Our microbiology customers grow oxygen-sensitive bacteria on hundreds of plates and pick colonies with bare hands, since gloves spoil fine work.
We need a gloveless anaerobic chamber for the bench, with an airlock and built-in incubation.

1. Volume is 100 a year. Factory cost is at most €9,000 each, with at most €15,000 of tooling.
2. Plates are 90 mm Petri dishes: lids up to 92 mm, 15 mm high, 0.35 N filled. At least 800 incubate at once, at two temperatures, each up to 60 °C. The worker's own arms must reach them all.
3. At least 180 plates enter in one pass, within 6 minutes. The gas around them holds under 1% oxygen before they reach the workspace. Nobody may let air in by opening a door too early.
4. The free floor inside is at least 950 x 640 mm.
5. It stands on a bench 2.5 m long and 0.95 m deep, under services 0.95 m above the top. The bench carries 350 kg, plates included.
6. The site supplies 5% hydrogen, 5% carbon dioxide and 90% nitrogen at 1.0 to 1.4 bar, through hose of 4.8 mm bore. Spent gas leaves by hose of 9 mm bore.
7. The inside stays slightly above room pressure and never exceeds 500 Pa. Oxygen that leaks in is removed all the time, and the water this makes must not pool.
8. Power is one 230 V, 10 A supply by a cord with an IEC C13 connector. A loop steriliser drawing up to 3 A plugs in inside.
9. The arm openings take strap-on sleeves, which we buy. They shut gas-tight when not in use, and the sleeves are flushed before hands go in.
10. Walls withstand daily wiping with mild disinfectant, and knocks from needles and wire loops.
11. Any door or lever works with one hand and at most 40 N.

---

## What the brief turns into

The workspace sees only 500 Pa, but the airlock sees a real vacuum. So one small vessel needs thick walls and the rest can be thin, gas-tight sheet.

The plates are light (800 x 0.35 = 280 N) but bulky. Reach and volume drive the layout, not strength.

## Two incubators that open into the workspace

Two temperatures need two heated spaces. Both share the workspace gas, so plates never pass the airlock to be incubated.

- **Rear cabinet.** It hangs on the back wall, 181 mm above the floor, and leaves the floor clear. It takes 14 stacks of 11 below the shelf and 14 of 10 on it: 294 plates.
- **Side drum.** Two carousel discs each take 16 stacks in an outer ring and 10 in an inner one. At 12 high that is 2 x 26 x 12 = 624 plates.

The total is 918. Fixed shelves in the same drum would put the far stacks over 0.9 m from the right arm port. Turning the disc brings each stack to between 0.5 and 0.7 m.

Heat loss at 60 °C, at about 5 W/m²K and 38 K, is 1.0 m² x 5 x 38 = 190 W for the cabinet and 1.9 m² x 5 x 38 = 360 W for the drum. Their foil heaters give 200 and 400 W. Each incubator has its own controller and limit thermostat.

## Getting oxygen out of the airlock

| Choice | Taken | Alternative | Why the alternative loses |
|---|---|---|---|
| Air removal | five pump-and-fill cycles, 61 to 14 kPa below room | steady purge | flow passes by the gas trapped in closed dishes |
| Vacuum depth | 61 kPa | 95 kPa, fewer cycles | the pane would see 9.4 MPa; I allow 8 for annealed glass |
| Cabinet | welded 1.9 mm stainless | flexible film | needles and loops pierce it |
| Cabinet gauge | 4.76 mm at the airlock only | 4.76 mm throughout | 3.5 m² of sheet gains 79 kg, and the bench load passes 350 kg |
| Front | one bent pane | two flat panes | a frame bar and second seal across the worker's view |

Five cycles leave 20.9% x (40/87)⁴ x 40/101 = 0.4% oxygen; three would leave 1.8%. The vessel holds 406 x 319 x 300 mm = 39 litres. A 60 l/min pump needs 39/60 x (0.92 + 4 x 0.77) = 2.6 minutes at full speed, plus filling.

The floor plate, 406 x 319 mm with held edges, sees 0.40 x 0.061 x 319²/4.76² = 110 MPa. At 1.9 mm it would see 690 MPa and yield.

Each door has a 15 mm glass pane: 0.287 x 0.061 x 278²/15² = 6 MPa. A soft sponge gasket seals it first, squeezed from 12.7 to 9 mm. Vacuum then pulls the pane 1 mm further onto an acrylic seat, which takes the 5 kN and spares gasket and hinges.

The gasket pushes back with 1,220 x 12 x 0.035 = 510 N. The hinges take about half; an over-centre lever with a roller handles the rest in one motion, where clamp screws would need several. A sprung bolt locks each door, since a sounder alone can't stop anyone from opening the outer door while the inner one is open. The controller frees the inner bolt after its cycles, with the outer door shut and bolted. It frees the outer bolt only while the inner door is shut and that lock's solenoid is off, so that its spring should have thrown the bolt. The inner sensor sees a latched door at 1.5 mm; one that is neither latched nor bolted is swung out by its gasket, which it last touches about 33 mm from the hinge axis. The sensor, 89 mm from that axis, then sees it at 1.5 + 3.7 x 89/33 = 11.5 mm, and it doesn't count as shut. Each bolt's release pin ends 2 mm below its case, out of reach of fingers, and takes a screwdriver.

The tray rolls on four ball bearings and takes twelve stacks of 18, with the middle row set off by about 27 mm. A leaf spring holds it at home, 15 mm short of the inner pane.

## Bare arms through a sealed front

The 9.5 mm acrylic window bends 45° at the knee. Folded strips press it on sponge, squeezed from 4 to 2.8 mm.

Each port door seats from inside, so chamber pressure pushes it shut. A bar turned level bridges the opening and a knob draws the two together. Turned diagonally, the bar passes through, and the door parks under the rear cabinet. Sleeves strap on behind a bead on the collar. One branched hose flushes both.

## Pressure, leaked oxygen and water

A pressure switch admits gas through a 0.8 mm orifice until 125 Pa is reached, so a stuck valve passes only about 11 l/min. With 30 ml of water, the manometer's dip tube stands 28 mm deep and vents at 28 x 9.81 = 275 Pa. A stuck valve's flow loses an estimated 90 Pa in tube and fittings and 21 Pa in each metre of exhaust hose. With 4 m of hose the chamber reaches 275 + 90 + 4 x 21 = 449 Pa; a 46 mm dip would take it to 624 Pa.

A fan drives gas through a palladium cartridge, where hydrogen and oxygen become water. A thermoelectric cold plate condenses it, and a tube leads it down to a spout over a beaker.

## Materials and processes at 100 a year

The tooling limit rules out moulds for the handed collars, so they are routed from acrylic. Most other pieces are laser-cut and folded. Tapping screws can't start in whole sheet, so the laser cuts their pilot holes too, such as the deck's four of 3.5 mm for the cable trunk.

| Pieces | Material | Process | What it asks |
|---|---|---|---|
| Cabinet, airlock, liners, drum | stainless steel 304 | laser, brake, TIG | bend radius of at least one thickness, torch access |
| Covers, door frames, strips | steel DC01 | laser, brake, powder coat | holes clear of bends |
| Window | acrylic | laser, hot bend, anneal | large radius, room to expand |
| Collars, port doors | acrylic | routing | round inside corners |
| Carousel discs | aluminium 5052-H32 | laser | flat blank |
| Hubs | aluminium 6061-T6 | turning | drilled in a jig |
| Latch levers and bodies | aluminium 6061-T6 | milling | few set-ups |
| Bearing cups, glides | acetal | turning | chucked from bar |
| Door tracks | aluminium 6063-T6 | extrusion, sawn | two sections, 5 and 10 mm high |
| Leaf springs | stainless spring steel 301 | laser, brake | radius of four thicknesses |
| Door panes | soda-lime glass | cut sheet | no bare metal contact |

Bought: pump, valve manifolds, regulator, controllers, heaters, fans, cold plate, hinges, locks, feet, catalyst and fasteners.

## Order of assembly

1. Weld cabinet, airlock, duct and throat; leak-test and coat.
2. Fit feet and side doors, then bolt the drum on with 19 studs over a sponge gasket.
3. Fit catalyst holder, manometer, rear cabinet, tray and inner door through the open front.
4. Fit pump, controls and wiring; close the housings.
5. Fit the outer door's lock and hang the door, then set roof and window on their sponge.
6. Clamp both with the strips, add hoses and lamp; test leakage and earthing.

## Check against the brief

| Target | Verdict |
|---|---|
| Cost €9,000, tooling €15,000 | Not costed, which must be done before release; served by folded sheet, routed collars and catalogue units |
| 800 plates | Met: 918, or 12 x 21 + 624 = 876 with rear drawers three stacks wide |
| Two temperatures to 60 °C | To be tested; heaters exceed the estimated loss, the cabinet's by only 10 W, so it needs a stronger foil if it falls short |
| All plates in reach | Missed: the rear upper shelf's back row is about 0.8 m from a port, and an average man's grip reaches about 0.67 m; shelf and floor plate there must become paired drawers that pass the narrower door opening, 714 - 362 - 45 = 307 mm, reach to them and into the drum, where the upper disc's inner stacks lie at about 0.66 m, is to be tested; lower discs or a wider throat must bring those nearer if it fails |
| 180 plates a pass | Met: 216 |
| 6 minutes, under 1% oxygen | To be tested; 2.6 minutes of pumping, 0.4% calculated |
| No early opening | Missed if a bolt jams open: each lock needs a switch that shows the controller its bolt is home. Otherwise each door has a bolt that enters its frame by 31 - 24 = 7 mm and is freed only while the other door is shut and bolted; freeing one by hand takes a screwdriver |
| Floor 950 x 640 mm | Met: 1,080 x 732 mm between walls; the manometer and the side door's handle leave 951 mm between them, but hang at least 190 mm above the floor; the back 230 mm lies under the rear cabinet |
| Bench and height | Met: 2,271 x 829 x 854 mm, on 2,500 x 950 mm and under 950 mm; taller feet and the bellows must keep within the 950 mm |
| 350 kg with plates | Met: 238 kg, and about 280 kg with incubators and tray full |
| Gas and exhaust hoses | Met: 4.8 and 9 mm barbs |
| Above room pressure, at most 500 Pa | Missed for quick arms: a stuck gas valve stays at about 449 Pa if the water level is right, which is to be tested, but the 500 - 275 = 225 Pa left drive only about 0.2 l/s through dip tube and 4 m of exhaust hose, and arms pushed in fast displace over a litre a second. Drawn out as fast, they pull the chamber below room pressure, since the 0.8 mm orifice gives back only about 0.2 l/s. A weighted bellows on a wide pipe, worked out for quick arms, must take in the gas they displace and give it back as they leave |
| Oxygen and water removal | To be tested |
| 10 A with steriliser | Met: 950/230 + 3 = 7.1 A |
| Sleeves, gas-tight ports | To be tested for leakage, and for the oxygen that flushing leaves in the sleeves |
| Cleaning and knocks | Met for steel; acrylic scratches and must never see alcohol, so the customers' disinfectant must be asked for and tested on it |
| One hand, 40 N | To be tested; the latch is the stiffest, at an estimated 26 N |

At 238 kg it can crush someone on its way onto the bench; it needs feet tall enough for a lift truck's forks to pass under the base rails, clear of the purge hose, and come out again. Feet and rails must be worked out for that load.

Weak spots, of which I accept all but the last:

- The outer opening passes stacks of 14, so stacks of 18 are built up inside.
- The carousel does not lift out for cleaning.
- The inner door stops at 77° while its lever is open.
- The chamber protects the cultures and gives no containment.
- A lock bolt that jams open goes unseen; door sensors and sounder then only warn, so the bolt switches must come first.

## Quick arms, far plates, jammed bolts and a heavy lift

The model that follows still has fixed rear shelves, no bellows for quick arms, no switches on its lock bolts and feet too short for forks. All four hold up its release.

design.py (build123d, millimetres) builds the pieces and their assembly, and ends with product, the parts list, where each made piece names the folder of its shop programs. Its other words: bodies: what moves as one, the first standing still; joins: how the copies of a body hold; joints: a tree, each at 0 in the pose drawn; stops: copies that meet at the end of a range; followers: pushed along until they touch; cables: drawn only; order: each copy with the way it comes from, and how far; show: about six seconds of the product at work; bends: pressed aside as the other moves; carries: the load of its use; yearly: how many are made in a year; spec: the ratings, loads, sizes and flows of such a product; fills: oil, gas, sand, potting or vacuum in a vessel, not drawn. Part 1 of 4:

FILE: design.py
"""Gloveless anaerobic chamber for 900 plates: airlock and controls, glazed workspace, two incubators."""
from math import cos, radians, sin, tan

from build123d import *


# Sheet gauges and usual holes
SHELL_T, COVER_T, LINER_T, PLATE_T, FILM_T = 1.9, 1.52, 1.21, 4.76, 0.8
STUD_HOLE, M5_CLEAR, M4_CLEAR, TAPPING_PILOT, SHELL_PILOT, TAPPING_CLEAR = 5, 6, 4.5, 3.3, 3.5, 5.2
GLAND_HOLE, GROMMET_HOLE, STANDOFF_D, WASHER_T, WASHER_GAP = 12.3, 30, 7.1, 1.5, 1.2

# Cabinet: its sheets share one origin, on the bench under the middle of the window frame
LEFT, RIGHT, BACK, SKIRT = -1008, 1240, 740, 25
HALF, DEEP, FLOOR, KNEE, TOP, SLOPE, KNEE_R = 540, 734, 60, 360, 685, 45, 10
FRAME_HALF, FRAME_W, RIGHT_TOP, DECK_ENDS = 571, 38, 695, (-984, 1237)
BROW = (TOP - KNEE) / tan(radians(SLOPE))
SLANT_END = (TOP - KNEE) / sin(radians(SLOPE)) - 3
ROOF_FROM, ROOF_TO = BROW + 3, DEEP + SHELL_T
RAIL_W, RAIL_H, RAIL_WALL, RAIL_R, RAIL_Y, FOOT_X = 50.8, 31.75, 3, 4, (110, 630), 490

# Glazing
WINDOW_T, ROOF_T, SPONGE_T, SPONGE_GAP, PANE_IN = 9.5, 9.5, 4, 2.8, 18
STRIP_W, STRIP_STUD, PANE_TOP = 28, 11, SPONGE_GAP + WINDOW_T
LONG_STRIP, SIDE_STRIP, SHORT_STRIP = (1066, 5, 250), (404, 3, 178), (294, 3, 119)  # length, holes, pitch

# Arm ports: every outline is an offset of one arc-sided triangle
PORT_X, PORT_Z, PORT_CORNERS, PORT_SIDE_R = 266, 196, [(-22, 66), (65, -32), (-39, -31)], 180
PORT_R, COLLAR_R, BEAD_R, COLLAR_H, BEAD_H, BEAD_ROUND = 70, 82, 86, 50, 8, 5
PORT_DOOR_R, PORT_DOOR_T, PORT_DOOR_GAP, SEAL_R, SEAL_CORD, GROOVE_W, GROOVE_H = 85, 9.5, 0.2, 77.5, 5, 6.6, 3.8
BAR_L, BAR_W, BAR_T, EAR_FROM, EAR_W, PORT_TRAVEL = 214, 38, 9.53, 95, 40, 120
REST_W, REST_SECTION = 36, [(0, 0), (14, 0), (14, -18), (7, -18), (0, -6)]  # 30 degree lead-in
BOLT_D, BOLT_HEAD, BOLT_HEAD_H, BOLT_SHANK, BOLT_L, BOLT_M, RELIEF_D, RELIEF_W = 12, 27, 4, 27.8, 48, 8, 6.2, 2.5
BARB_ANGLE, BARB_Z, TEE_Z, HOSE_D, HOSE_BORE = 35, 13, 62, 12, 6

# Airlock: door sizes count from the middle of the opening, x toward the latch and z off the wall
FACE_Y, FACE_TOP, LOCK_L, LOCK_BACK, LOCK_FLOOR, LOCK_ROOF, LOCK_R = 50, 432, 406, 374, 93, 393, 6
OUTER_X, OUTER_Z, INNER_Y, INNER_Z, OPENING, INNER_OPENING, OPENING_R = -812, 225, 234, 253, 254, 278, 4
GASKET_L, GASKET_W, GASKET_H, GASKET_R, SEAT_T = 317, 12, 12.7, 3, 8
GLASS, GLASS_T, GLASS_R, GLASS_Z, TAPE_T, DOOR_SHEET = 330, 15, 5, 9, 5, 2.28
DOOR_W, DOOR_H, DOOR_T, DOOR_LIGHT, DOOR_CLIP = 368, 380, 24, (258, 268, 15), 40
DOOR_FACE = GLASS_Z + GLASS_T + TAPE_T + DOOR_SHEET
KNUCKLE_R, KNUCKLE_L, LEAF_T, HINGE_L, HINGE_PIN, HINGE_Y, HINGE_HOLES = 5, 50, 3, 80, 6, 120, 28
PIVOT_X, PIVOT_H, LATCH_L, LATCH_END, LATCH_W, LATCH_H, LATCH_R, LATCH_SLOT = 186, 12.5, 59, 8, 34, 20, 3, 16.3
LEVER_R, LEVER_T, NOSE_L, NOSE_ANGLE, LATCH_SWING, PIN_D = 6, 16, 22, 42, 85, 5
ROLLER_D, ROLLER_W, ROLLER_BORE, FORK_W, FORK_FROM = 14, 8, 5.1, 8.3, 14
DETENT_X, DETENT_HOLE, PLUNGER_D, PLUNGER_L, BALL_D, BALL_STROKE = -44, 3.2, 6, 14, 3.5, 1
KEEPER_ANGLE, KEEPER_W, KEEPER_POST, KEEPER_SET, OVER_CENTRE = 37, 28, (30, 41), 2.5, 0.04  # the roller ends 5 degrees past dead centre
LATCH_STOP = -LEVER_R * tan(radians(LATCH_SWING - NOSE_ANGLE) / 2)
LATCH_SCREWS = [(-16, -12.6), (-16, 12.6)]
INNER_SWING, BUMPER_X, BOLT_AT, BOLT_STROKE = 77.2, -131, (74, 16), 10
TRAY_X, TRAY_Z, TRAY_L, TRAY_W, TRAY_TRAVEL, TRAY_RELEASE, RUNNER_H, RUNNER_W, RUNNER_HALF = -745, 116, 398, 272, 220, 40, 19, 116, 80
GLIDE_D, GLIDE_H, GLIDE_THREAD, GLIDE_CORE, GLIDE_NECK, GLIDE_SLOT, GLIDE_X = 17, 20, 11, 3.3, 12, 2.9, (-180, -45)
WHEEL_D, WHEEL_W, WHEEL_HUB, WHEEL_X, WHEEL_PITCH, WHEEL_HALF, SHIM_T = 16, 5, 8.5, 108, 156, 126, 1
GLIDE_TOP = TRAY_Z - LOCK_FLOOR - RUNNER_H - (GLIDE_SLOT - SHELL_T) / 2

# Incubators
CASE_W, CASE_D, CASE_H, CASE_Z = 776, 230, 410, 241
LINER_W, LINER_D, LINER_H, LINER_Z, SHELF_Z = 714, 216, 366, 30, 230
TRACK_H, TRACK_BASE, TRACK_W, TRACK_FLANGE, TRACK_SLOT, TRACK_LANES, TRACK_SCREW, TRACK_SHORT = 10, 2, 17.2, 30, 5.6, (4.3, 12.9), 23.5, 2
SLIDER_T, REAR_DOOR_W, SIDE_DOOR_W, HANDLE_SPAN = 5, 362, 205, 96
SILL_H, SLIDER_LIFT, STOP_L = 5, 4, 43
PAD_L, PAD_W, PAD_T, MAT_T = 350, 177, 10, 1  # insulation and heater foil
DRUM_X, DRUM_Y, DRUM_Z, DRUM_R, DRUM_H, DRUM_FLANGE = 880, 368, 90, 310, 540, 26
THROAT_X, THROAT_Y, THROAT_W, THROAT_PLAY, RUBBER_T, RUBBER_GAP = 512, 479, 398, 1, 3, 2.5
TRIM_W, TRIM = 20, (490, 4, 150)  # length, holes, pitch
DRUM_SPONGE, DRUM_GAP, SPACER_D = 6, 4, 8  # joint to the drum
MOUTH = DRUM_X - FRAME_HALF - 2 * SHELL_T - DRUM_GAP
DISC_D, DISC_Z, RIM_H, SHAFT_D, JOURNAL_D, JOURNAL_L, SHAFT_L, DISC_T = 597, (50, 295), 12, 15.875, 12, 16, 551, 3.04
HUB_D, HUB_BOSS, HUB_FLANGE, HUB_H, HUB_BORE, HUB_CIRCLE, HUB_SCREW_Z = 62, 32, 8, 24, 16, 23, 16
CUP_D, CUP_H, CUP_BORE, CUP_DEPTH, CUP_STUDS = 56, 16, 12.2, 12, [(0, -19), (0, 19)]
SHAFT_Z, FLAT_W, FLAT_AT, SHAFT_LEAD = CUP_H - CUP_DEPTH + SHAFT_L / 2, 6.5, 6.5, 1.2
FLATS_Z = [z - HUB_SCREW_Z - SHAFT_Z for z in DISC_Z]

# Gas circuit on the left wall
FAN_Y, FAN_Z, FAN_HOLES, DUCT_L, DUCT_H, DUCT_D = 532, 577, 71.5, 310, 165, 47
HOLDER_L, HOLDER_PLAY, CARTRIDGE_L, CARTRIDGE_H, CARTRIDGE_T, BRACKET_AT, BRACKET_W, BRACKET_H = 165, 6, 150, 138, 22, (-239, -5), 20, 14
COVER_FROM, CARTRIDGE_TRAVEL, CARTRIDGE_TILT, GRIP_T, HOOK_AT, HOOK_FLOOR = 50, 35, 1, 3.42, 13, -16
DRAIN_D, DRAIN_WALL, DRAIN_DROP, DRAIN_RUN, DRAIN_R, DRAIN_Y = 6.35, 0.9, 310, 55, 15, 485
VENT_D, VENT_WALL, VENT_L, VENT_BORE, EXHAUST_HOSE = 9.525, 0.9, 25, 7.5, 9
HEAD_D, HEAD_L, HEAD_FLAT, BOTTLE_AT, SOCKET_DEPTH, SOCKET_THREAD, VENT_AT, HEAD_SCREWS = 60, 68, 24, 40, 18, 14, (0, -10.5), [(-18, 5), (18, 5)]
BOTTLE_D, BOTTLE_L, BOTTLE_WALL, NECK_D, NECK_L, DIP_D, DIP_WALL, DIP_L = 32, 137, 2, 24, 12, 10, 1.5, 155
NECK_CORD, NECK_GAP = 3.5, 2.75  # O-ring on the bottle's shoulder

# Leaf springs of tray and cartridge: a flat foot, a sloping arm, and a tip that is bent back
SPRING_T, SPRING_W, SPRING_R, SPRING_FOOT, SPRING_FLANK = 0.76, 11, 3.2, 22, 30
SPRING_HOLES, M3_CLEAR = [(-6, 0), (-16, 0)], 3.4
TRAY_LEAF, TRAY_SPRING_AT = (50, 25, 9), 53.5  # arm, angle, tip; root ahead of the rear glide
CARTRIDGE_LEAF, CARTRIDGE_SPRING_AT, CARTRIDGE_SPRING_FREE = (30, 11.1, 7), 28, 0.5

# Housings and controls
CONSOLE_TOP, CONSOLE_KNEE, CONSOLE_Y = 690, 434.5, FACE_Y + PLATE_T
BOX_W, BOX_D, BOX_H, BOX_HOOD, LAMP_L = 226, 320, 162, 35, 770
TRUNK_Y, TRUNK_L, MOUNT_H, PROBE_D, PROBE_L, PROBE_OUT = 695, 1470, 30, 6.5, 95, 27

LOW, HIGH = (Align.CENTER, Align.CENTER, Align.MIN), (Align.CENTER, Align.CENTER, Align.MAX)
CUT, FLIP, HANDS = Mode.SUBTRACT, Rot(0, 180, 0), (1, -1)


def on(frame, points, height=0):
    return [frame * Pos(u, v, height) for u, v in points]


def grid(us, vs):
    return [(u, v) for u in us for v in vs]


def each(frames, places):
    return [frame * place for frame in frames for place in places]


def behind(places, t):
    """The same places on the other face of a sheet."""
    return [place * Pos(0, 0, -t) * FLIP for place in places]


def polar(r, angle):
    return Vector(r * cos(radians(angle)), r * sin(radians(angle)))


def beside(points, distance):
    """A polyline moved to its left."""
    points = [Vector(p) for p in points]
    lefts = [Vector(0, 0, 1).cross(b - a).normalized() for a, b in zip(points, points[1:])]
    return [p + (m + n) * distance / (1 + m.dot(n)) for p, m, n in zip(points, lefts[:1] + lefts, lefts + lefts[-1:])]


def up_slope(s):
    return Vector(0, KNEE) + polar(s, SLOPE)


# Faces that carry pieces; z points off the face
HERE, FRONT = Location(), Rot(90, 0, 0)
SLANT, ROOF, DECK = Pos(0, 0, KNEE) * Rot(SLOPE, 0, 0), Pos(0, 0, TOP), Pos(0, 0, FLOOR)
LEFT_WALL, BACK_WALL, BACK_PANEL = Plane.YZ.offset(-HALF).location, Pos(0, DEEP) * FRONT, Pos(0, BACK) * FRONT
FACE, COVER_FRONT = Pos(0, FACE_Y) * FRONT, Pos(0, SHELL_T - COVER_T) * FRONT
PANEL = Pos(-794, CONSOLE_Y, CONSOLE_KNEE) * Rot(SLOPE, 0, 0) * Pos(0, 180)
SIDE_PANEL = Plane((LEFT, 500, 520), x_dir=(0, -1, 0), z_dir=(-1, 0, 0)).location
BOX, BOX_FACE = Pos(-797, 318, CONSOLE_TOP), FRONT * Pos(0, 84)
BOX_PANEL = BOX * BOX_FACE
REAR, DRUM = Pos(0, DEEP - CASE_D, CASE_Z), Pos(DRUM_X, DRUM_Y, DRUM_Z)
OUTER, INNER = DOORS = [FACE * Pos(OUTER_X, OUTER_Z), LEFT_WALL * Pos(INNER_Y, INNER_Z) * Rot(0, 0, 180)]
PORTS = on(FRONT, [(-PORT_X, PORT_Z), (PORT_X, PORT_Z)], PANE_TOP)
FAN = LEFT_WALL * Pos(FAN_Y, FAN_Z)
DUCT, DUCT_BACK = FAN * Pos(0, 0, -SHELL_T - DUCT_D), FAN * Pos(0, 0, -DUCT_D)
DRUM_FAN, FAN_POSTS = Pos(-256, -263), GridLocations(FAN_HOLES, FAN_HOLES, 2, 2).local_locations
THROAT = Pos(THROAT_X, THROAT_Y, DRUM_Z) * Rot(0, 0, -90)
CHEEK = Plane.YZ.offset(FRAME_HALF + SHELL_T).location * Pos(DRUM_Y, DRUM_Z + DRUM_H / 2)
TRIMS = on(Pos(HALF, THROAT_Y, 345) * Rot(0, -90, 0), grid([0], [s * (THROAT_W / 2 + 17) for s in HANDS]))
CARTRIDGE = FAN * Pos(-7.5, 0)
CARTRIDGE_HEEL = CARTRIDGE * Pos(CARTRIDGE_L / 2, -CARTRIDGE_H / 2)
CARTRIDGE_SPRING = Pos(CARTRIDGE_SPRING_AT, CARTRIDGE_H / 2 + HOLDER_PLAY, CARTRIDGE_T / 2) * FRONT
DRAIN = Pos(-HALF - 23, DRAIN_Y, FAN_Z - DUCT_H / 2 + SHELL_T)
SPOUT, MANOMETER = DRAIN * Pos(DRAIN_RUN, 0, -DRAIN_DROP), LEFT_WALL * Pos(545, 403)
HEAD, VENT = MANOMETER * Pos(0, 0, SPONGE_GAP), MANOMETER * Pos(*VENT_AT)
SOCKET = HEAD * Pos(0, -HEAD_FLAT, BOTTLE_AT) * Rot(-90, 0, 0)
TRAY, LAMP = Pos(TRAY_X, INNER_Y, TRAY_Z), ROOF * Pos(0, 470, PANE_TOP + 3)
FRAME_LINE = [(ROOF_TO, TOP), (BROW, TOP), (0, KNEE), (0, SKIRT)]
CONSOLE_LINE = [(BACK + COVER_T, SKIRT), (BACK + COVER_T, CONSOLE_TOP),
                (CONSOLE_Y + (CONSOLE_TOP - CONSOLE_KNEE) / tan(radians(SLOPE)), CONSOLE_TOP), (CONSOLE_Y, CONSOLE_KNEE), (CONSOLE_Y, 400)]

# Clamp strips: x runs along the studs, y toward the pane
STUD_X = FRAME_HALF - STRIP_STUD
LONG_STRIPS = [FRONT * Pos(0, SKIRT + STRIP_STUD), SLANT * Pos(0, SLANT_END - STRIP_STUD) * Rot(0, 0, 180),
               ROOF * Pos(0, ROOF_FROM + STRIP_STUD), ROOF * Pos(0, ROOF_TO - STRIP_STUD) * Rot(0, 0, 180)]
SIDE_STRIPS = [f * Pos(s * STUD_X, v) * Rot(0, 0, s * 90) for f, v in ((SLANT, 228), (ROOF, (ROOF_FROM + ROOF_TO) / 2)) for s in HANDS]
SHORT_STRIPS = [FRONT * Pos(s * STUD_X, 201) * Rot(0, 0, s * 90) for s in HANDS]


def strip_holes(length, count, pitch):
    return GridLocations(pitch, 0, count, 1).local_locations


def port_edge(hand, corner, r, angle, z):
    """A place on a rounded corner of a port, z pointing away from the port."""
    at, out = Vector(PORT_CORNERS[corner]) + polar(r, angle), polar(1, angle)
    return Plane((hand * at.X, at.Y, z), x_dir=(0, 0, 1), z_dir=(hand * out.X, out.Y, 0)).location


def collar_barb(hand):
    return port_edge(hand, 1, COLLAR_R, -BARB_ANGLE, BARB_Z)


COLLAR_BARBS = [port * collar_barb(hand) for port, hand in zip(PORTS, HANDS)]
DOOR_RESTS = [port * port_edge(hand, corner, PORT_DOOR_R + 0.2, angle, -WINDOW_T)
              for port, hand in zip(PORTS, HANDS) for corner, angle in ((1, -50), (2, -130))]
PORT_DOORS = [port * Pos(0, 0, -WINDOW_T - PORT_DOOR_GAP) for port in PORTS]
TEE = Pos(0, -PANE_TOP - BARB_Z, TEE_Z)

HINGES = [Pos(-DOOR_W / 2 - KNUCKLE_R, s * HINGE_Y, KNUCKLE_R) for s in HANDS]
LEAF_STUDS = on(HERE, grid([18], [-HINGE_HOLES, HINGE_HOLES]), -KNUCKLE_R)
LEAF_SCREWS = [Pos(KNUCKLE_R - LEAF_T, s * HINGE_HOLES, 12.3) * Rot(0, -90, 0) for s in HANDS]
PIVOT = Pos(PIVOT_X, 0, DOOR_FACE + PIVOT_H)
NOSE, DETENT = FRONT * Pos(polar(NOSE_L, NOSE_ANGLE)), Pos(DETENT_X, -LATCH_SLOT / 2) * Rot(-90, 0, 0)
KEEPER_STUDS = on(HERE, grid([PIVOT_X + 10], [-27, 27]))
PANE_CLIPS = [Rot(0, 0, a) * Pos(0, GLASS / 2 + 2, DOOR_FACE - DOOR_SHEET) * FLIP for a in (0, 180)]
CLIP_STUDS = on(HERE, grid([-25, 25], [10]))
SENSORS = [OUTER * Pos(100, 182), INNER * Pos(-100, -175)]
DOOR_LOCK, OUTER_LOCK = DOOR_LOCKS = [LEFT_WALL * Pos(INNER_Y - BOLT_AT[0], INNER_Z + DOOR_H / 2 + 24),
                                      OUTER * Pos(DOOR_W / 2 + 24, -BOLT_AT[0]) * Rot(0, 0, -90)]
FACE_GLAND = FACE * Pos(-590, 74)  # the outer lock's cable passes under the airlock
GLIDES = grid(GLIDE_X, [s * (RUNNER_HALF + GLIDE_NECK / 2 + 0.4) for s in HANDS])
RUNNER = Pos(TRAY_X, INNER_Y, LOCK_FLOOR + RUNNER_H)
TRAY_SPRING = Pos(GLIDE_X[0] + TRAY_SPRING_AT, -RUNNER_W / 2 - SHELL_T, -RUNNER_H / 2) * FRONT * Rot(0, 0, 180)
WHEEL_RAILS = [Pos(TRAY_X + WHEEL_X, INNER_Y, LOCK_FLOOR) * Rot(0, 0, a) * Pos(0, WHEEL_HALF) for a in (0, 180)]
AXLES = on(FRONT, grid([-WHEEL_PITCH / 2, WHEEL_PITCH / 2], [TRAY_Z - LOCK_FLOOR - WHEEL_D / 2]))
WHEELS = each(each(WHEEL_RAILS, AXLES), [Pos(0, 0, SHIM_T)])

REAR_TRACKS = [Pos(0, LINER_T, LINER_Z), Pos(0, LINER_T, LINER_Z + LINER_H) * FLIP]
SIDE_TRACKS = [THROAT, THROAT * Pos(0, 0, DRUM_H) * FLIP]
REAR_TRACK_HOLES, SIDE_TRACK_HOLES = [on(HERE, grid([-pitch, 0, pitch], [TRACK_SCREW]), TRACK_BASE) for pitch in (260, 140)]
# The flange's lower run lies between the deck and the drum's floor, which keep it straight without studs
FLANGE_STUDS = on(HERE, grid(range(-216, 217, 108), [283]) + grid([-323, 323], range(-282, 283, 94)))
LIDS = [HERE, Pos(0, 0, CASE_H) * FLIP]
LID_HOLES = [Pos(s * CASE_W / 2, y, 13) * Rot(0, s * 90, 0) for s in HANDS for y in (50, 180)]
LINER_SIDES = [Pos(s * LINER_W / 2, LINER_T + LINER_D / 2, LINER_Z + LINER_H / 2) * Rot(0, s * 90, 0) for s in HANDS]
PADS = [*[REAR * side * Pos(0, 0, LINER_T + MAT_T) for side in LINER_SIDES], *on(REAR, grid([-177, 177], [125]), LINER_Z + LINER_H + LINER_T),
        *[REAR * Pos(x, LINER_D + 2 * LINER_T + MAT_T, 26 + PAD_L / 2) * Rot(-90, 0, 90) for x in (-268.5, -89.5, 89.5, 268.5)],
        *[DRUM * Pos(x, 0, z) * Rot(0, 0, 90) for z in (DRUM_H + SHELL_T, -SHELL_T - PAD_T) for x in (-150, 150)]]
SHELF = REAR * Pos(0, 120, SHELF_Z)
CASE_STUDS = on(Pos(0, CASE_D) * FRONT, grid([-CASE_W / 2 - 15, CASE_W / 2 + 15], [50, 360]))
HOLDER_STUDS = on(HERE, grid([-60, 60], [-83, 83 + HOLDER_PLAY]))
HUBS = [DRUM * Pos(0, 0, z) for z in DISC_Z]
HUB_HOLES = PolarLocations(HUB_CIRCLE, 3).local_locations
HUB_SCREW = Pos(-HUB_BOSS / 2, 0, -HUB_SCREW_Z) * Rot(0, -90, 0)
DRUM_PLATES = [DRUM, DRUM * Pos(0, 0, DRUM_H + SHELL_T)]
FANS = [DUCT, DRUM_PLATES[1] * DRUM_FAN * FLIP]


def in_track(track, lane, along):
    return track * Pos(along, TRACK_LANES[lane], TRACK_BASE) * FRONT


REAR_TRAVEL, SIDE_TRAVEL = LINER_W - REAR_DOOR_W, THROAT_W - SIDE_DOOR_W
REAR_DOORS = [in_track(REAR * REAR_TRACKS[0], 0, REAR_TRAVEL / 2), in_track(REAR * REAR_TRACKS[0], 1, REAR_TRAVEL / 2) * FLIP]
NEAR_DOOR, FAR_DOOR, HANDLE = in_track(THROAT, 0, SIDE_TRAVEL / 2), in_track(THROAT, 1, -SIDE_TRAVEL / 2), Pos(88, 268, SLIDER_T / 2)
STOP_SHORT = STOP_L + TRACK_SHORT
DOOR_STOPS = [in_track(REAR * REAR_TRACKS[0], 1, TRACK_SHORT - (LINER_W - STOP_L) / 2), in_track(THROAT, 1, (THROAT_W - STOP_L) / 2 - TRACK_SHORT)]
HANDLE_HOLES = on(HERE, grid([0], [-HANDLE_SPAN / 2, HANDLE_SPAN / 2]))

# Controls, placed on their panels
MAIN_AT, START_AT, GAUGES_AT, DISPLAY_AT = [(-112, 33)], [(-112, -78)], [(-52, -80), (107, -99)], Pos(52, 100)
PILOTS_AT = [(-33, 23), (-117, -42), (28, -60), (49, 9), (108, 9), (110, 107)]
BOX_DISPLAY_AT, BOX_DIAL_AT, BOX_PILOTS_AT = Pos(-46, 17), Pos(54, 10), [(53, -42), (22, -22)]
SIDE_DIAL_AT, SIDE_ROCKERS_AT = Pos(-28, -20), grid([34], [-55, 0, 55])  # manual cycle, cycle count, purge
SWITCH_CUT, GAUGE_CUT, INLET_CUT, PILOT_HOLE, DISPLAY_CUT, BARB_EASE = (28.5, 22), (36, 36), (27.5, 32), 8, (64, 20), 1.2
KEYS, DIAL_SCREWS = grid([-9, 9], [-28]), grid([-14, 14], [0])
MAIN_SWITCH, = on(PANEL, MAIN_AT, FILM_T)
ROCKERS = on(PANEL, START_AT, FILM_T) + on(SIDE_PANEL, SIDE_ROCKERS_AT, FILM_T)
GAUGES = on(PANEL, GAUGES_AT, FILM_T)
PILOTS = on(PANEL, PILOTS_AT, FILM_T) + on(BOX_PANEL, BOX_PILOTS_AT, FILM_T)
CONTROLLERS = behind([PANEL * DISPLAY_AT, BOX_PANEL * BOX_DISPLAY_AT], COVER_T)
DIALS = [SIDE_PANEL * SIDE_DIAL_AT, BOX_PANEL * BOX_DIAL_AT]

# Units behind the covers
PUMP, MANIFOLDS = DECK * Pos(-880, 510, MOUNT_H), {"Vacuum manifold": DECK * Pos(-690, 480) * Rot(0, 0, 180), "Gas manifold": DECK * Pos(-706, 590)}
VALVES = {"Vacuum manifold": [-32, 0], "Gas manifold": [48, 16, -16]}  # sleeves, airlock, chamber
REGULATOR, PRESSURE_SWITCH, SOUNDER, DIN_RAIL = on(BACK_PANEL, [(-920, 300), (-800, 300), (-920, 400), (-800, 570)])
INLET, PEDAL_SOCKET = behind(on(BACK_PANEL, [(-800, 420), (-800, 180)]), COVER_T)
EXHAUSTS = on(BACK_PANEL, [(-620, 392), (-860, 240)])  # manometer, pump
CONDENSER, = behind([DUCT_BACK * Pos(-95, 0) * Rot(0, 0, 90)], SHELL_T)
OUTLET, BRACKET = LEFT_WALL * Pos(630, 175), CARTRIDGE * Pos(*BRACKET_AT) * Rot(0, 0, 90)  # the bottle drops past the outlet
OUTLET_ENTRY = Pos(0, -37)
PLC, PUMP_RELAY, SUPPLY, TERMINALS, EARTH_BAR = on(DIN_RAIL, grid([-95, -28, 5, 65, 125], [0]), 7.5)
PUMP_FEET, RAIL_HOLES = grid([-62, 62], [-70, 70]), grid([-160, 160], [0])
EARS = {"Door lock": 46, "Outlet": 90, "Bracket": 90, "Vacuum manifold": 126, "Gas manifold": 158, "Regulator": 70, "Pressure switch": 80, "Sounder": 60,
        "Condenser": 120, "Controller": 92}
FLOOR_HEATER = REAR * Pos(0, 125, LINER_Z - LINER_T) * FLIP
HEATER_END = Plane((-270, DRUM_R + LINER_T + MAT_T, 0), x_dir=(0, 0, -1), z_dir=(0, 1, 0)).location
# Each incubator's Pt100 and limit phial stand in its gas, through glands of their own
PROBE_Z = LINER_Z + LINER_H - 10
PROBE_HOLES = on(Pos(0, LINER_D + 2 * LINER_T) * FRONT, grid([-250, -220], [PROBE_Z]))
REAR_GLANDS = [BACK_WALL * Pos(hole.position.X, CASE_Z + PROBE_Z) for hole in PROBE_HOLES]
ROOF_HOLES = [DRUM_FAN, Pos(-275, -195), Pos(-280, -165)]
DRUM_GLANDS = behind(each(DRUM_PLATES[1:], ROOF_HOLES), SHELL_T)
PROBES, BULBS = [behind(pair, PROBE_OUT) for pair in zip(REAR_GLANDS, DRUM_GLANDS[1:])]
LOCK_BARBS = on(Pos(0, LOCK_BACK + PLATE_T) * Rot(-90, 0, 0), [(-750, -300), (-800, -340), (-690, -340)])
WALL_PORTS = on(LEFT_WALL, [(700, 300), (700, 345)])
WALL_GLANDS = [LEFT_WALL * Pos(225, 475), OUTLET * OUTLET_ENTRY, BACK_WALL * Pos(-340, CASE_Z + 14), *REAR_GLANDS, DUCT_BACK]
LAMP_GLAND, LAMP_SCREWS = Pos(LINER_T - LAMP_L / 2, 0, 10) * Rot(0, 90, 0), grid([-315, -105, 105, 315], [-25, 25])
PANEL_GLANDS = on(BACK_PANEL, [(-600, CASE_Z + 14), *grid([-630, -660], [CASE_Z + PROBE_Z]), (-600, 660)])
DECK_GROMMETS, BOX_GROMMET = on(DECK, grid([-700, 700], [TRUNK_Y]), -SHELL_T / 2), BOX * Pos(0, 230, -SHELL_T / 2)
TRUNK, TRUNK_HOLES = DECK * Pos(0, TRUNK_Y, -SHELL_T) * FLIP, on(HERE, grid([-640, 640], [-30, 30]), LINER_T)
CABLE_CLIPS, CLIP_EYE = on(DECK, grid([-745, 745], [TRUNK_Y + 25])), Pos(0, -20, 10) * Rot(0, 90, 0)
EARTHS = {"Console": BACK_PANEL * Pos(-740, 420), "Deck": DECK * Pos(-850, 695), "Side cover": SIDE_PANEL * Pos(-28, -140, -COVER_T) * FLIP,
          "Box chassis": BOX * Pos(-50, 170, COVER_T), "Box hood": BOX * Pos(-BOX_W / 2, 200, 90) * Rot(0, 90, 0), "Right cover": BACK_PANEL * Pos(780, 150),
          "Drum flange": CHEEK * Pos(323, -230, DRUM_GAP + SHELL_T) * Rot(0, 0, -90), "Shell": BACK_WALL * Pos(-240, CASE_Z + 14),
          "Rear liner": REAR * Pos(-150, 200, LINER_Z - LINER_T) * FLIP, "Inlet": BACK_PANEL * Pos(-800, 465)}


def ears(name, place=HERE):
    return on(place, grid([-EARS[name] / 2, EARS[name] / 2], [0]))


# Flush studs: seats, the sheet that carries them, its thickness, what the nut clamps, stud length, nut
STUDS = {
    "strip": (each(LONG_STRIPS, strip_holes(*LONG_STRIP)) + each(SIDE_STRIPS, strip_holes(*SIDE_STRIP))
              + each(SHORT_STRIPS, strip_holes(*SHORT_STRIP)), "Window frame-1", SHELL_T, PANE_TOP + COVER_T, 20, "Dome nut"),
    "outer keeper": (each([OUTER], KEEPER_STUDS), "Airlock face-1", PLATE_T, PLATE_T, 15, "Dome nut"),
    "inner keeper": (each([INNER], KEEPER_STUDS), "Shell-1", SHELL_T, PLATE_T, 12, "Dome nut"),
    "outer hinge": (each([OUTER], each(HINGES, LEAF_STUDS)), "Airlock face-1", PLATE_T, LEAF_T, 12, "Nut"),
    "inner hinge": (each([INNER], each(HINGES, LEAF_STUDS)), "Shell-1", SHELL_T, LEAF_T, 12, "Nut"),
    "outer lock": (ears("Door lock", OUTER_LOCK), "Airlock face-1", PLATE_T, 2, 12, "Nut"),
    **{f"{name} clip": (each([door], each(PANE_CLIPS, CLIP_STUDS)), f"{name.title()} door-1", DOOR_SHEET, LINER_T, 12, "Nut") for name, door in zip(("outer", "inner"), DOORS)},
    **{f"axle {n}": (each([rail], AXLES), f"Wheel rail-{n}", SHELL_T, SHIM_T + WHEEL_W, 15, "Lock nut") for n, rail in enumerate(WHEEL_RAILS, 1)},
    "holder": (each([FAN], HOLDER_STUDS) + ears("Bracket", BRACKET), "Shell-1", SHELL_T, LINER_T, 12, "Nut"),
    "case": (each([REAR], CASE_STUDS), "Shell-1", SHELL_T, LINER_T, 12, "Nut"),
    "trim": (each(TRIMS, strip_holes(*TRIM)), "Shell-1", SHELL_T, LINER_T, 8, "Dome nut"),
    "cartridge stop": (on(CARTRIDGE, [(CARTRIDGE_L / 2 + STUD_HOLE / 2 + 1.4, 0)]), "Shell-1", SHELL_T, 0, 12, None),
    "wall unit": (ears("Door lock", DOOR_LOCK) + ears("Outlet", OUTLET), "Shell-1", SHELL_T, 2, 12, "Nut"),
    "condenser": (ears("Condenser", CONDENSER), "Duct-1", SHELL_T, 2, 12, "Nut"),
    "deck unit": ([seat for unit in MANIFOLDS.items() for seat in ears(*unit)] + CABLE_CLIPS, "Deck-1", SHELL_T, 2, 12, "Lock nut"),
    "pump": (on(PUMP, PUMP_FEET, -MOUNT_H), "Deck-1", SHELL_T, MOUNT_H + 2, 12, "Lock nut"),
    "Inlet earth": ([EARTHS["Inlet"]], "Console-1", COVER_T, 0.8, 12, "Lock nut"),
    "console unit": (ears("Regulator", REGULATOR) + ears("Pressure switch", PRESSURE_SWITCH) + ears("Sounder", SOUNDER)
                     + ears("Controller", CONTROLLERS[0]), "Console-1", COVER_T, 2, 12, "Nut"),
    "console rail": (on(DIN_RAIL, RAIL_HOLES), "Console-1", COVER_T, 1, 12, "Nut"),
    **{f"{sheet} earth": ([EARTHS[sheet]], f"{sheet}-1", t, 0.8, 12, "Lock nut") for t, sheets in (
        (COVER_T, ("Console", "Side cover", "Box chassis", "Box hood", "Right cover")), (SHELL_T, ("Deck", "Drum flange", "Shell")), (LINER_T, ("Rear liner",)))
       for sheet in sheets},
    "box unit": (ears("Controller", CONTROLLERS[1]), "Box chassis-1", COVER_T, 2, 12, "Nut"),
    "drum": (each([CHEEK], FLANGE_STUDS), "Right cheek-1", SHELL_T, DRUM_GAP + SHELL_T, 15, "Lock nut"),
    "lower cup": (on(DRUM_PLATES[0], CUP_STUDS), "Drum plate-1", SHELL_T, CUP_H, 25, "Lock nut"),
    "upper cup": (on(DRUM_PLATES[1], CUP_STUDS), "Drum roof-1", SHELL_T, CUP_H + RUBBER_GAP, 30, "Lock nut"),
}
# Every fastener's places, by what it holds
FASTENERS = {
    "Tapping screw": {
        "right cover": on(COVER_FRONT, grid([614, 907, 1200], [36]) + grid([583], [72, 352, 652])) + behind(on(BACK_PANEL, grid([614, 907, 1200], [36])), COVER_T),
        "console": on(FACE, grid([-940, -660], [407])) + behind(on(BACK_PANEL, grid([-950, -600], [36])), COVER_T),
        "side cover": on(FACE, [(LEFT + 13, OUTER_Z)]) + on(HERE, grid([LEFT + 13], [420, 690]), CONSOLE_TOP) + behind(on(BACK_PANEL, grid([LEFT + 13], [100, 620])), COVER_T),
        "box": on(BOX, grid([-80, 80], [100, 280]), COVER_T),
        "hood": [BOX * Pos(s * (BOX_W / 2 + COVER_T), y, 12) * Rot(0, s * 90, 0) for s in HANDS for y in (40, 280)],
        "trunk": each([TRUNK], TRUNK_HOLES),
        "lid": each([REAR], each(LIDS, LID_HOLES)),
        "rear track": each([REAR], each(REAR_TRACKS, REAR_TRACK_HOLES)),
        "side track": each(SIDE_TRACKS, SIDE_TRACK_HOLES)},
    "Screw M4x6": {"side dial": on(DIALS[0], DIAL_SCREWS), "box dial": on(DIALS[1], DIAL_SCREWS), "lamp": on(LAMP, LAMP_SCREWS, 24)},
    "Screw M4x10": {
        "outer hinge": each([OUTER], each(HINGES, LEAF_SCREWS)), "inner hinge": each([INNER], each(HINGES, LEAF_SCREWS)),
        "outer latch": behind(on(OUTER * PIVOT, LATCH_SCREWS), PIVOT_H + DOOR_SHEET), "inner latch": behind(on(INNER * PIVOT, LATCH_SCREWS), PIVOT_H + DOOR_SHEET),
        "lower disc": each([HUBS[0] * Pos(0, 0, DISC_T)], HUB_HOLES), "upper disc": each([HUBS[1] * Pos(0, 0, DISC_T)], HUB_HOLES)},
    "Screw M4x14": {"handle": behind(each([NEAR_DOOR * HANDLE], HANDLE_HOLES), SLIDER_T), "manometer": behind(on(MANOMETER, HEAD_SCREWS), SHELL_T)},
    "Screw M3x8": {"tray spring": on(RUNNER * TRAY_SPRING, SPRING_HOLES, SPRING_T), "cartridge spring": on(FAN * CARTRIDGE_SPRING, SPRING_HOLES, SPRING_T)},
    "Lock nut M3": {"tray spring nut": behind(on(RUNNER * TRAY_SPRING, SPRING_HOLES), SHELL_T),
                    "cartridge spring nut": behind(on(FAN * CARTRIDGE_SPRING, SPRING_HOLES), LINER_T)},
    "Clinch nut": {f"{name} door": behind(each([door], each(HINGES, LEAF_SCREWS)), LEAF_T + DOOR_SHEET) for name, door in zip(("outer", "inner"), DOORS)},
    "Standoff": {"duct standoff": each(FANS[:1], FAN_POSTS), "drum standoff": each(FANS[1:], FAN_POSTS)},
    "Fan screw": {f"{name} fan": each([fan * Pos(0, 0, 45)], FAN_POSTS) for name, fan in zip(("duct", "drum"), FANS)},
    "Barb washer": {"airlock port": LOCK_BARBS, "wall port": behind(WALL_PORTS, SHELL_T)},
    "Hose barb": {"collar": COLLAR_BARBS,  # on PTFE tape
                  "airlock port": each(LOCK_BARBS, [Pos(0, 0, WASHER_GAP)]), "wall port": behind(WALL_PORTS, SHELL_T + WASHER_GAP)},
    "Barb nut": {"wall port": WALL_PORTS},
    "Gland washer": {"wall gland": behind(WALL_GLANDS, SHELL_T), "drum gland": behind(DRUM_GLANDS, SHELL_T)},
    "Cable gland": {"wall gland": behind(WALL_GLANDS, SHELL_T + WASHER_GAP), "drum gland": behind(DRUM_GLANDS, SHELL_T + WASHER_GAP),
                    "panel gland": behind(PANEL_GLANDS, COVER_T), "lamp gland": behind([LAMP * LAMP_GLAND], LINER_T), "face gland": [FACE_GLAND]},
    "Exhaust port": {"exhaust": behind(EXHAUSTS, COVER_T)},
    "Gland nut": {"exhaust": EXHAUSTS, "wall gland": WALL_GLANDS, "drum gland nut": DRUM_GLANDS, "panel gland": PANEL_GLANDS, "lamp gland": [LAMP * LAMP_GLAND]},
    "Stud M4x10": {"Tray-1": behind(on(TRAY, GLIDES), -COVER_T)},
    "Door sensor": {"sensor": SENSORS},
    "Sensor washer": {"sensor": behind(SENSORS[1:], SHELL_T)},  # with sealant on the thread
    "Sensor nut": {"sensor": SENSORS + behind(SENSORS[:1], PLATE_T) + behind(SENSORS[1:], SHELL_T + WASHER_GAP)},
}
for key, (seats, sheet, t, grip, length, nut) in STUDS.items():
    FASTENERS.setdefault(f"Stud M5x{length}", {}).setdefault(sheet, []).extend(each(seats, [Pos(0, 0, -t)]))
    if nut:
        FASTENERS.setdefault(nut, {})[f"{key} nut"] = each(seats, [Pos(0, 0, grip)])
TAPPED = FASTENERS["Tapping screw"]


def places(piece):
    return [place for group in FASTENERS[piece].values() for place in group]


def studs_in(sheet):
    return [seat for seats, host, *_ in STUDS.values() if host == f"{sheet}-1" for seat in seats]


# ---- Features shared by the pieces

def round_corner(sketch, point, radius):
    fillet(sketch.vertices().sort_by_distance(Vector(point))[0], radius)


def folded(plane, points, length, t, radii=None):
    """A folded sheet that lies left of the points; inside radii are one thickness unless given."""
    near, far = beside(points, 0), beside(points, t)
    with BuildPart() as sheet:
        with BuildSketch(plane) as section:
            Polygon(*near, *far[::-1], align=None)
            for i, r in enumerate(radii or [t] * (len(points) - 2), 1):
                turns_left = (near[i] - near[i - 1]).cross(near[i + 1] - near[i]).Z > 0
                round_corner(section, far[i] if turns_left else near[i], r)
                round_corner(section, near[i] if turns_left else far[i], r + t)
        extrude(amount=length)
    return sheet.part


def pan(length, width, height, t):
    """A sheet with four flanges folded up, its corners closed and relieved."""
    x, y = length / 2, width / 2
    with BuildPart() as sheet:
        add(folded(Plane.XZ.offset(2 * t - y), [(-x, height), (-x, 0), (x, 0), (x, height)], width - 4 * t, t))
        add(folded(Plane.YZ.offset(2 * t - x), [(-y, height), (-y, 0), (y, 0), (y, height)], length - 4 * t, t))
        with Locations((0, y - t / 2, height), (0, t / 2 - y, height)):
            Box(length, t, height - 2.5 * t, align=HIGH)
        with Locations((x - t / 2, 0, height), (t / 2 - x, 0, height)):
            Box(t, width - 2 * t - 0.4, height - 2.5 * t, align=HIGH)
    return sheet.part


def hat(length, width, height, flange, t):
    """A hat section along x, of these inside sizes, its flanges on z = 0."""
    y = width / 2
    return folded(Plane.YZ.offset(-length / 2), [(-y - flange, 0), (-y, 0), (-y, height), (y, height), (y, 0), (y + flange, 0)], length, t)


def pierce(where, d, reach=7):
    with Locations(*where):
        Cylinder(d / 2, 2 * reach, mode=CUT)


def cut_out(where, width, height, r=0, reach=7):
    with BuildSketch(*where) as outlines:
        RectangleRounded(width, height, r) if r else Rectangle(width, height)
    extrude(outlines.sketch, reach, both=True, mode=CUT)


def trim(x, y, z):
    """Takes away what lies between these limits."""
    with Locations((x[0], y[0], z[0])):
        Box(x[1] - x[0], y[1] - y[0], z[1] - z[0], align=Align.MIN, mode=CUT)


def port_outline(hand, r):
    corners = [(hand * x, y) for x, y in PORT_CORNERS][::-hand]
    with BuildSketch() as outline:
        with BuildLine():
            for a, b in zip(corners, corners[1:] + corners[:1]):
                RadiusArc(a, b, -PORT_SIDE_R)
        make_face()
        offset(amount=r)
    return outline.sketch


def display_holes(place):
    cut_out([place], *DISPLAY_CUT)
    pierce(on(place, KEYS), 12)


def main_panel_holes(panel, ease=0):
    cut_out(on(panel, MAIN_AT + START_AT), SWITCH_CUT[0] + ease, SWITCH_CUT[1])
    cut_out(on(panel, GAUGES_AT), GAUGE_CUT[0] + ease, GAUGE_CUT[1])
    pierce(on(panel, PILOTS_AT), PILOT_HOLE + ease)
    display_holes(panel * DISPLAY_AT)


def dial_holes(place):
    pierce([place], 10)
    pierce(on(place, DIAL_SCREWS), M4_CLEAR)


def dial_scale(place):
    pierce([place], 37)
    with Locations(place * Pos(0, 0, FILM_T)), PolarLocations(23.5, 11, -45, 297):
        Box(4, 0.15, 0.3, align=HIGH, mode=CUT)


# ---- Workspace

def make_deck():
    with BuildPart() as deck:
        add(folded(Plane.YZ.offset(DECK_ENDS[0]), [(BACK, SKIRT), (BACK, FLOOR), (SHELL_T, FLOOR), (SHELL_T, SKIRT)], DECK_ENDS[1] - DECK_ENDS[0], SHELL_T))
        trim((LEFT, -HALF - SHELL_T), (0, CONSOLE_Y), (0, FLOOR))
        pierce(studs_in("Deck"), STUD_HOLE)
        pierce(TAPPED["right cover"] + TAPPED["console"] + TAPPED["trunk"], SHELL_PILOT)
        pierce(DECK_GROMMETS, GROMMET_HOLE)
    return deck.part


def make_base_rail():
    with BuildPart() as rail:
        with BuildSketch(Plane.YZ.offset(DECK_ENDS[0])):
            RectangleRounded(RAIL_W, RAIL_H, RAIL_R)
            offset(amount=-RAIL_WALL, mode=CUT)
        extrude(amount=DECK_ENDS[1] - DECK_ENDS[0])
        pierce(on(HERE, grid([-FOOT_X, FOOT_X], [0]), -RAIL_H / 2), 11)
    return rail.part


def throat_opening(x):
    """The throat is set against the lower and front edges; the weld fills its play at the other two."""
    over = 2 * SHELL_T + THROAT_PLAY
    middle = Pos(THROAT_Y + THROAT_PLAY / 2, DRUM_Z + (DRUM_H + THROAT_PLAY) / 2)
    cut_out([Plane.YZ.offset(x).location * middle], THROAT_W + over, DRUM_H + over, 2 * SHELL_T)


def make_shell():
    """Both end walls and the back, cut to lie under the window frame."""
    under_frame = beside(FRAME_LINE, SHELL_T)
    with BuildPart() as shell:
        add(folded(Plane.XY.offset(FLOOR), [(-HALF, 0), (-HALF, DEEP), (HALF, DEEP), (HALF, 0)], TOP - FLOOR, SHELL_T))
        with BuildSketch(Plane.YZ) as side:
            Polygon(*under_frame, (ROOF_TO, SKIRT), align=None)
            round_corner(side, under_frame[1], SHELL_T)
            round_corner(side, under_frame[2], KNEE_R)
        extrude(amount=FRAME_HALF, both=True, mode=Mode.INTERSECT)
        cut_out([INNER], INNER_OPENING, INNER_OPENING, OPENING_R)
        throat_opening(HALF)
        cut_out([FAN], 82, 82, 2)
        cut_out([FAN * Pos(-132, 0)], 24, 124, 3)  # gas returns to the fan here
        pierce(studs_in("Shell"), STUD_HOLE)
        pierce(on(MANOMETER, HEAD_SCREWS), M4_CLEAR)
        pierce([VENT], VENT_D + 0.1)
        pierce(WALL_PORTS, 10.2)
        pierce(WALL_GLANDS, GLAND_HOLE)
        pierce(SENSORS[1:], 8.3)
        pierce([LEFT_WALL * Pos(DRAIN_Y, DRAIN.position.Z - DRAIN_DROP)], DRAIN_D + 0.1)
    return shell.part


def roof_opening():
    cut_out([ROOF * Pos(0, (ROOF_FROM + ROOF_TO) / 2)], 2 * (FRAME_HALF - FRAME_W), ROOF_TO - ROOF_FROM - 2 * FRAME_W)


def window_opening():
    half = FRAME_HALF - FRAME_W
    line = beside([(0, SKIRT + FRAME_W), (0, KNEE), up_slope(SLANT_END - FRAME_W)], -5)
    add(folded(Plane.YZ.offset(-half), line, 2 * half, 12), mode=CUT)


def make_window_frame():
    with BuildPart() as frame:
        add(folded(Plane.YZ.offset(-FRAME_HALF), FRAME_LINE, 2 * FRAME_HALF, SHELL_T, [SHELL_T, KNEE_R]))
        window_opening()
        roof_opening()
        pierce(studs_in("Window frame"), STUD_HOLE, 3)
    return frame.part


def over_frame(gap, t):
    """A sheet of the window's size, bent over the knee of the frame."""
    half = FRAME_HALF - PANE_IN
    line = beside([(0, SKIRT + PANE_IN), (0, KNEE), up_slope(SLANT_END - PANE_IN)], gap)
    return folded(Plane.YZ.offset(-half), line, 2 * half, t, [KNEE_R + SHELL_T + gap])


def make_window_gasket():
    """Closed-cell sponge, squeezed 30% when the strips land on the frame."""
    with BuildPart() as gasket:
        add(over_frame(0, SPONGE_T))
        window_opening()
    return gasket.part


def make_window():
    """Cut flat, heated to 160 C along the knee and bent over a former."""
    with BuildPart() as window:
        add(over_frame(SPONGE_GAP, WINDOW_T))
        for port, hand in zip(PORTS, HANDS):
            with BuildSketch(Plane(port)) as opening:
                add(port_outline(hand, PORT_R))
                with GridLocations(2 * EAR_FROM + 60, 0, 2, 1):
                    RectangleRounded(60, EAR_W, 6, mode=CUT)  # ears that the locking bar bears on
                fillet([v for v in opening.vertices() if abs(abs(v.Y) - EAR_W / 2) < 0.01 and abs(v.X) > EAR_FROM + 7], 4)
            extrude(amount=-WINDOW_T, mode=CUT)
    return window.part


def make_roof_pane(t=ROOF_T):
    with BuildPart() as pane:
        Box(2 * (FRAME_HALF - PANE_IN), ROOF_TO - ROOF_FROM - 2 * PANE_IN, t, align=LOW)
    return pane.part


def make_roof_gasket():
    with BuildPart() as gasket:
        add(make_roof_pane(SPONGE_T))
        cut_out([HERE], 2 * (FRAME_HALF - FRAME_W), ROOF_TO - ROOF_FROM - 2 * FRAME_W)
    return gasket.part


def make_strip(length, count, pitch):
    top = PANE_TOP + COVER_T
    with BuildPart() as strip:
        add(folded(Plane.YZ.offset(-length / 2), [(STRIP_W - STRIP_STUD, top), (-STRIP_STUD, top), (-STRIP_STUD, 0)], length, COVER_T))
        pierce(strip_holes(length, count, pitch), M5_CLEAR, 20)
    return strip.part


# ---- Arm ports

def make_collar(hand):
    """The sleeve is strapped on behind the bead."""
    with BuildPart() as collar:
        with BuildSketch():
            add(port_outline(hand, COLLAR_R))
        extrude(amount=COLLAR_H)
        with BuildSketch(Plane.XY.offset(COLLAR_H)):
            add(port_outline(hand, BEAD_R))
        extrude(amount=-BEAD_H)
        with BuildSketch():
            add(port_outline(hand, PORT_R))
        extrude(amount=COLLAR_H, mode=CUT)
        fillet(collar.faces().sort_by(Axis.Z)[-1].edges(), BEAD_ROUND)
        pierce([collar_barb(hand)], 10, 15)  # M10 x 1
    return collar.part


def make_port_door(hand):
    with BuildPart() as door:
        with BuildSketch():
            add(port_outline(hand, PORT_DOOR_R))
            Circle(BOLT_D / 2 + 0.05, mode=CUT)
        extrude(amount=-PORT_DOOR_T)
        with BuildSketch():
            add(port_outline(hand, SEAL_R + GROOVE_W / 2))
            add(port_outline(hand, SEAL_R - GROOVE_W / 2), mode=CUT)
        extrude(amount=-GROOVE_H, mode=CUT)
    return door.part


def make_port_seal():
    path = port_outline(1, SEAL_R - GROOVE_W / 2 + SEAL_CORD / 2).wire()
    with BuildPart() as seal:
        with BuildSketch(Plane(path @ 0, z_dir=path % 0)):
            Circle(SEAL_CORD / 2)
        sweep(path=path)
    return seal.part


def make_port_bar():
    with BuildPart() as bar:
        with BuildSketch():
            SlotOverall(BAR_L, BAR_W)
            Circle(BOLT_D / 2 + 0.15, mode=CUT)
        extrude(amount=BAR_T)
    return bar.part


def make_port_bolt():
    """The knob lands on the shoulder 0.7 after the door has landed on the window, at about 180 N."""
    with BuildPart() as bolt:
        with Locations((0, 0, BOLT_L)):
            Cylinder(BOLT_M / 2, BOLT_L - BOLT_SHANK - RELIEF_W, align=HIGH)
        chamfer(bolt.edges().sort_by(Axis.Z)[-1], 0.8)
        Cylinder(RELIEF_D / 2, BOLT_SHANK + RELIEF_W, align=LOW)
        Cylinder(BOLT_D / 2, BOLT_SHANK, align=LOW)
        Cylinder(BOLT_HEAD / 2, BOLT_HEAD_H, align=HIGH)
    return bolt.part


def make_wing_knob():
    with BuildPart() as knob:
        with BuildSketch(Plane.XY.offset(4)) as wings:
            Polygon((-38, -4), (0, -10), (38, -4), (38, 4), (0, 10), (-38, 4), align=None)
            fillet(wings.vertices(), 3)
        extrude(amount=14)
        Cylinder(12, 19, align=LOW)
        Hole(BOLT_M / 2)
    return knob.part


def make_door_rest():
    with BuildPart() as rest:
        with BuildSketch(Plane.ZX):
            Polygon(*REST_SECTION[::-1], align=None)
        extrude(amount=REST_W / 2, both=True)
    return rest.part


def barb_tail(place, length=20, hose=HOSE_BORE):
    with Locations(place):
        Cylinder(hose / 2, length, align=LOW)
        with Locations((0, 0, length - 5), (0, 0, length - 10)):
            Cone(hose / 2 + 0.5, hose / 2, 4, align=LOW)
        Cylinder(hose / 2 - 1, length, align=LOW, mode=CUT)


def make_hose_barb():
    with BuildPart() as barb:
        with BuildSketch():
            RegularPolygon(7, 6, major_radius=False)
        extrude(amount=5)
        Cylinder(5, 10, align=HIGH)
        barb_tail(Pos(0, 0, 5))
        Hole(2)
    return barb.part

def make_tee():
    with BuildPart() as tee:
        Box(12, 12, 12)
        Box(5, 5, 5, mode=CUT)
        for arm in (Rot(0, 90, 0), Rot(0, -90, 0), FRONT):
            barb_tail(arm * Pos(0, 0, 6), 16)
            pierce([arm * Pos(0, 0, 6)], 4, 3.5)
    return tee.part


def make_purge_hose():
    start = (COLLAR_BARBS[0] * Pos(0, 0, 5)).position - TEE.position
    with BuildPart() as hose:
        with BuildLine():
            FilletPolyline((-6, 0, 0), (start.X + start.Z / tan(radians(BARB_ANGLE)), 0, 0), start, radius=80)
        with BuildSketch(Plane.YZ.offset(-6)):
            Circle(HOSE_D / 2)
            Circle(HOSE_BORE / 2, mode=CUT)
        sweep()
    return hose.part


def make_hose_clip():
    with BuildPart() as clip:
        Cylinder(HOSE_D / 2 + 2.5, 6)
        with Locations((0, 9)):
            Box(9, 6, 6)
        Hole(HOSE_D / 2)
    return clip.part


# ---- Airlock

def make_airlock_face():
    with BuildPart() as face:
        with BuildSketch(Plane(FACE)):
            step = KNEE + FACE_Y * tan(radians(SLOPE)) - 3
            Polygon((LEFT, SKIRT), (-HALF - SHELL_T, SKIRT), (-HALF - SHELL_T, step), (-FRAME_HALF - 0.5, step),
                    (-FRAME_HALF - 0.5, FACE_TOP), (LEFT, FACE_TOP), align=None)
        extrude(amount=-PLATE_T)
        cut_out([OUTER], OPENING, OPENING, OPENING_R)
        pierce(studs_in("Airlock face"), STUD_HOLE)
        pierce(TAPPED["console"] + TAPPED["side cover"], TAPPING_CLEAR)
        pierce(SENSORS[:1], 8.3)
        pierce([FACE_GLAND], 12)  # M12 x 1.5
    return face.part


def make_airlock_body(ports=True):
    line = [(LOCK_BACK, LOCK_ROOF), (LOCK_BACK, LOCK_FLOOR), (CONSOLE_Y, LOCK_FLOOR)]
    with BuildPart() as body:
        add(folded(Plane.YZ.offset(-HALF - SHELL_T - LOCK_L), line, LOCK_L, PLATE_T, [LOCK_R]))
        if ports:
            pierce(LOCK_BARBS, 10)  # M10 x 1
    return body.part


def make_airlock_roof():
    with BuildPart() as roof:
        Box(LOCK_L, LOCK_BACK + PLATE_T - CONSOLE_Y, PLATE_T, align=(Align.MAX, Align.MIN, Align.MIN))
    return roof.part


def make_airlock_jamb():
    """Backs the thin wall under the door's seat. Its welds to the floor and along the opening are the vessel's lower seam"""
    edge, sill = INNER_Y - INNER_OPENING / 2, INNER_Z - INNER_OPENING / 2
    with BuildPart() as jamb:
        with BuildSketch(Plane.YZ.offset(-HALF - SHELL_T)) as outline:
            Polygon((CONSOLE_Y, LOCK_FLOOR), (LOCK_BACK, LOCK_FLOOR), (LOCK_BACK, sill), (edge, sill), (edge, LOCK_ROOF), (CONSOLE_Y, LOCK_ROOF), align=None)
            round_corner(outline, (LOCK_BACK, LOCK_FLOOR), LOCK_R)
            round_corner(outline, (edge, sill), OPENING_R)
        extrude(amount=-PLATE_T)
    return jamb.part


def make_airlock_end():
    with BuildPart() as end:
        Box(PLATE_T, LOCK_BACK + PLATE_T - CONSOLE_Y, LOCK_ROOF - LOCK_FLOOR + 2 * PLATE_T, align=(Align.MAX, Align.MIN, Align.MIN))
    return end.part
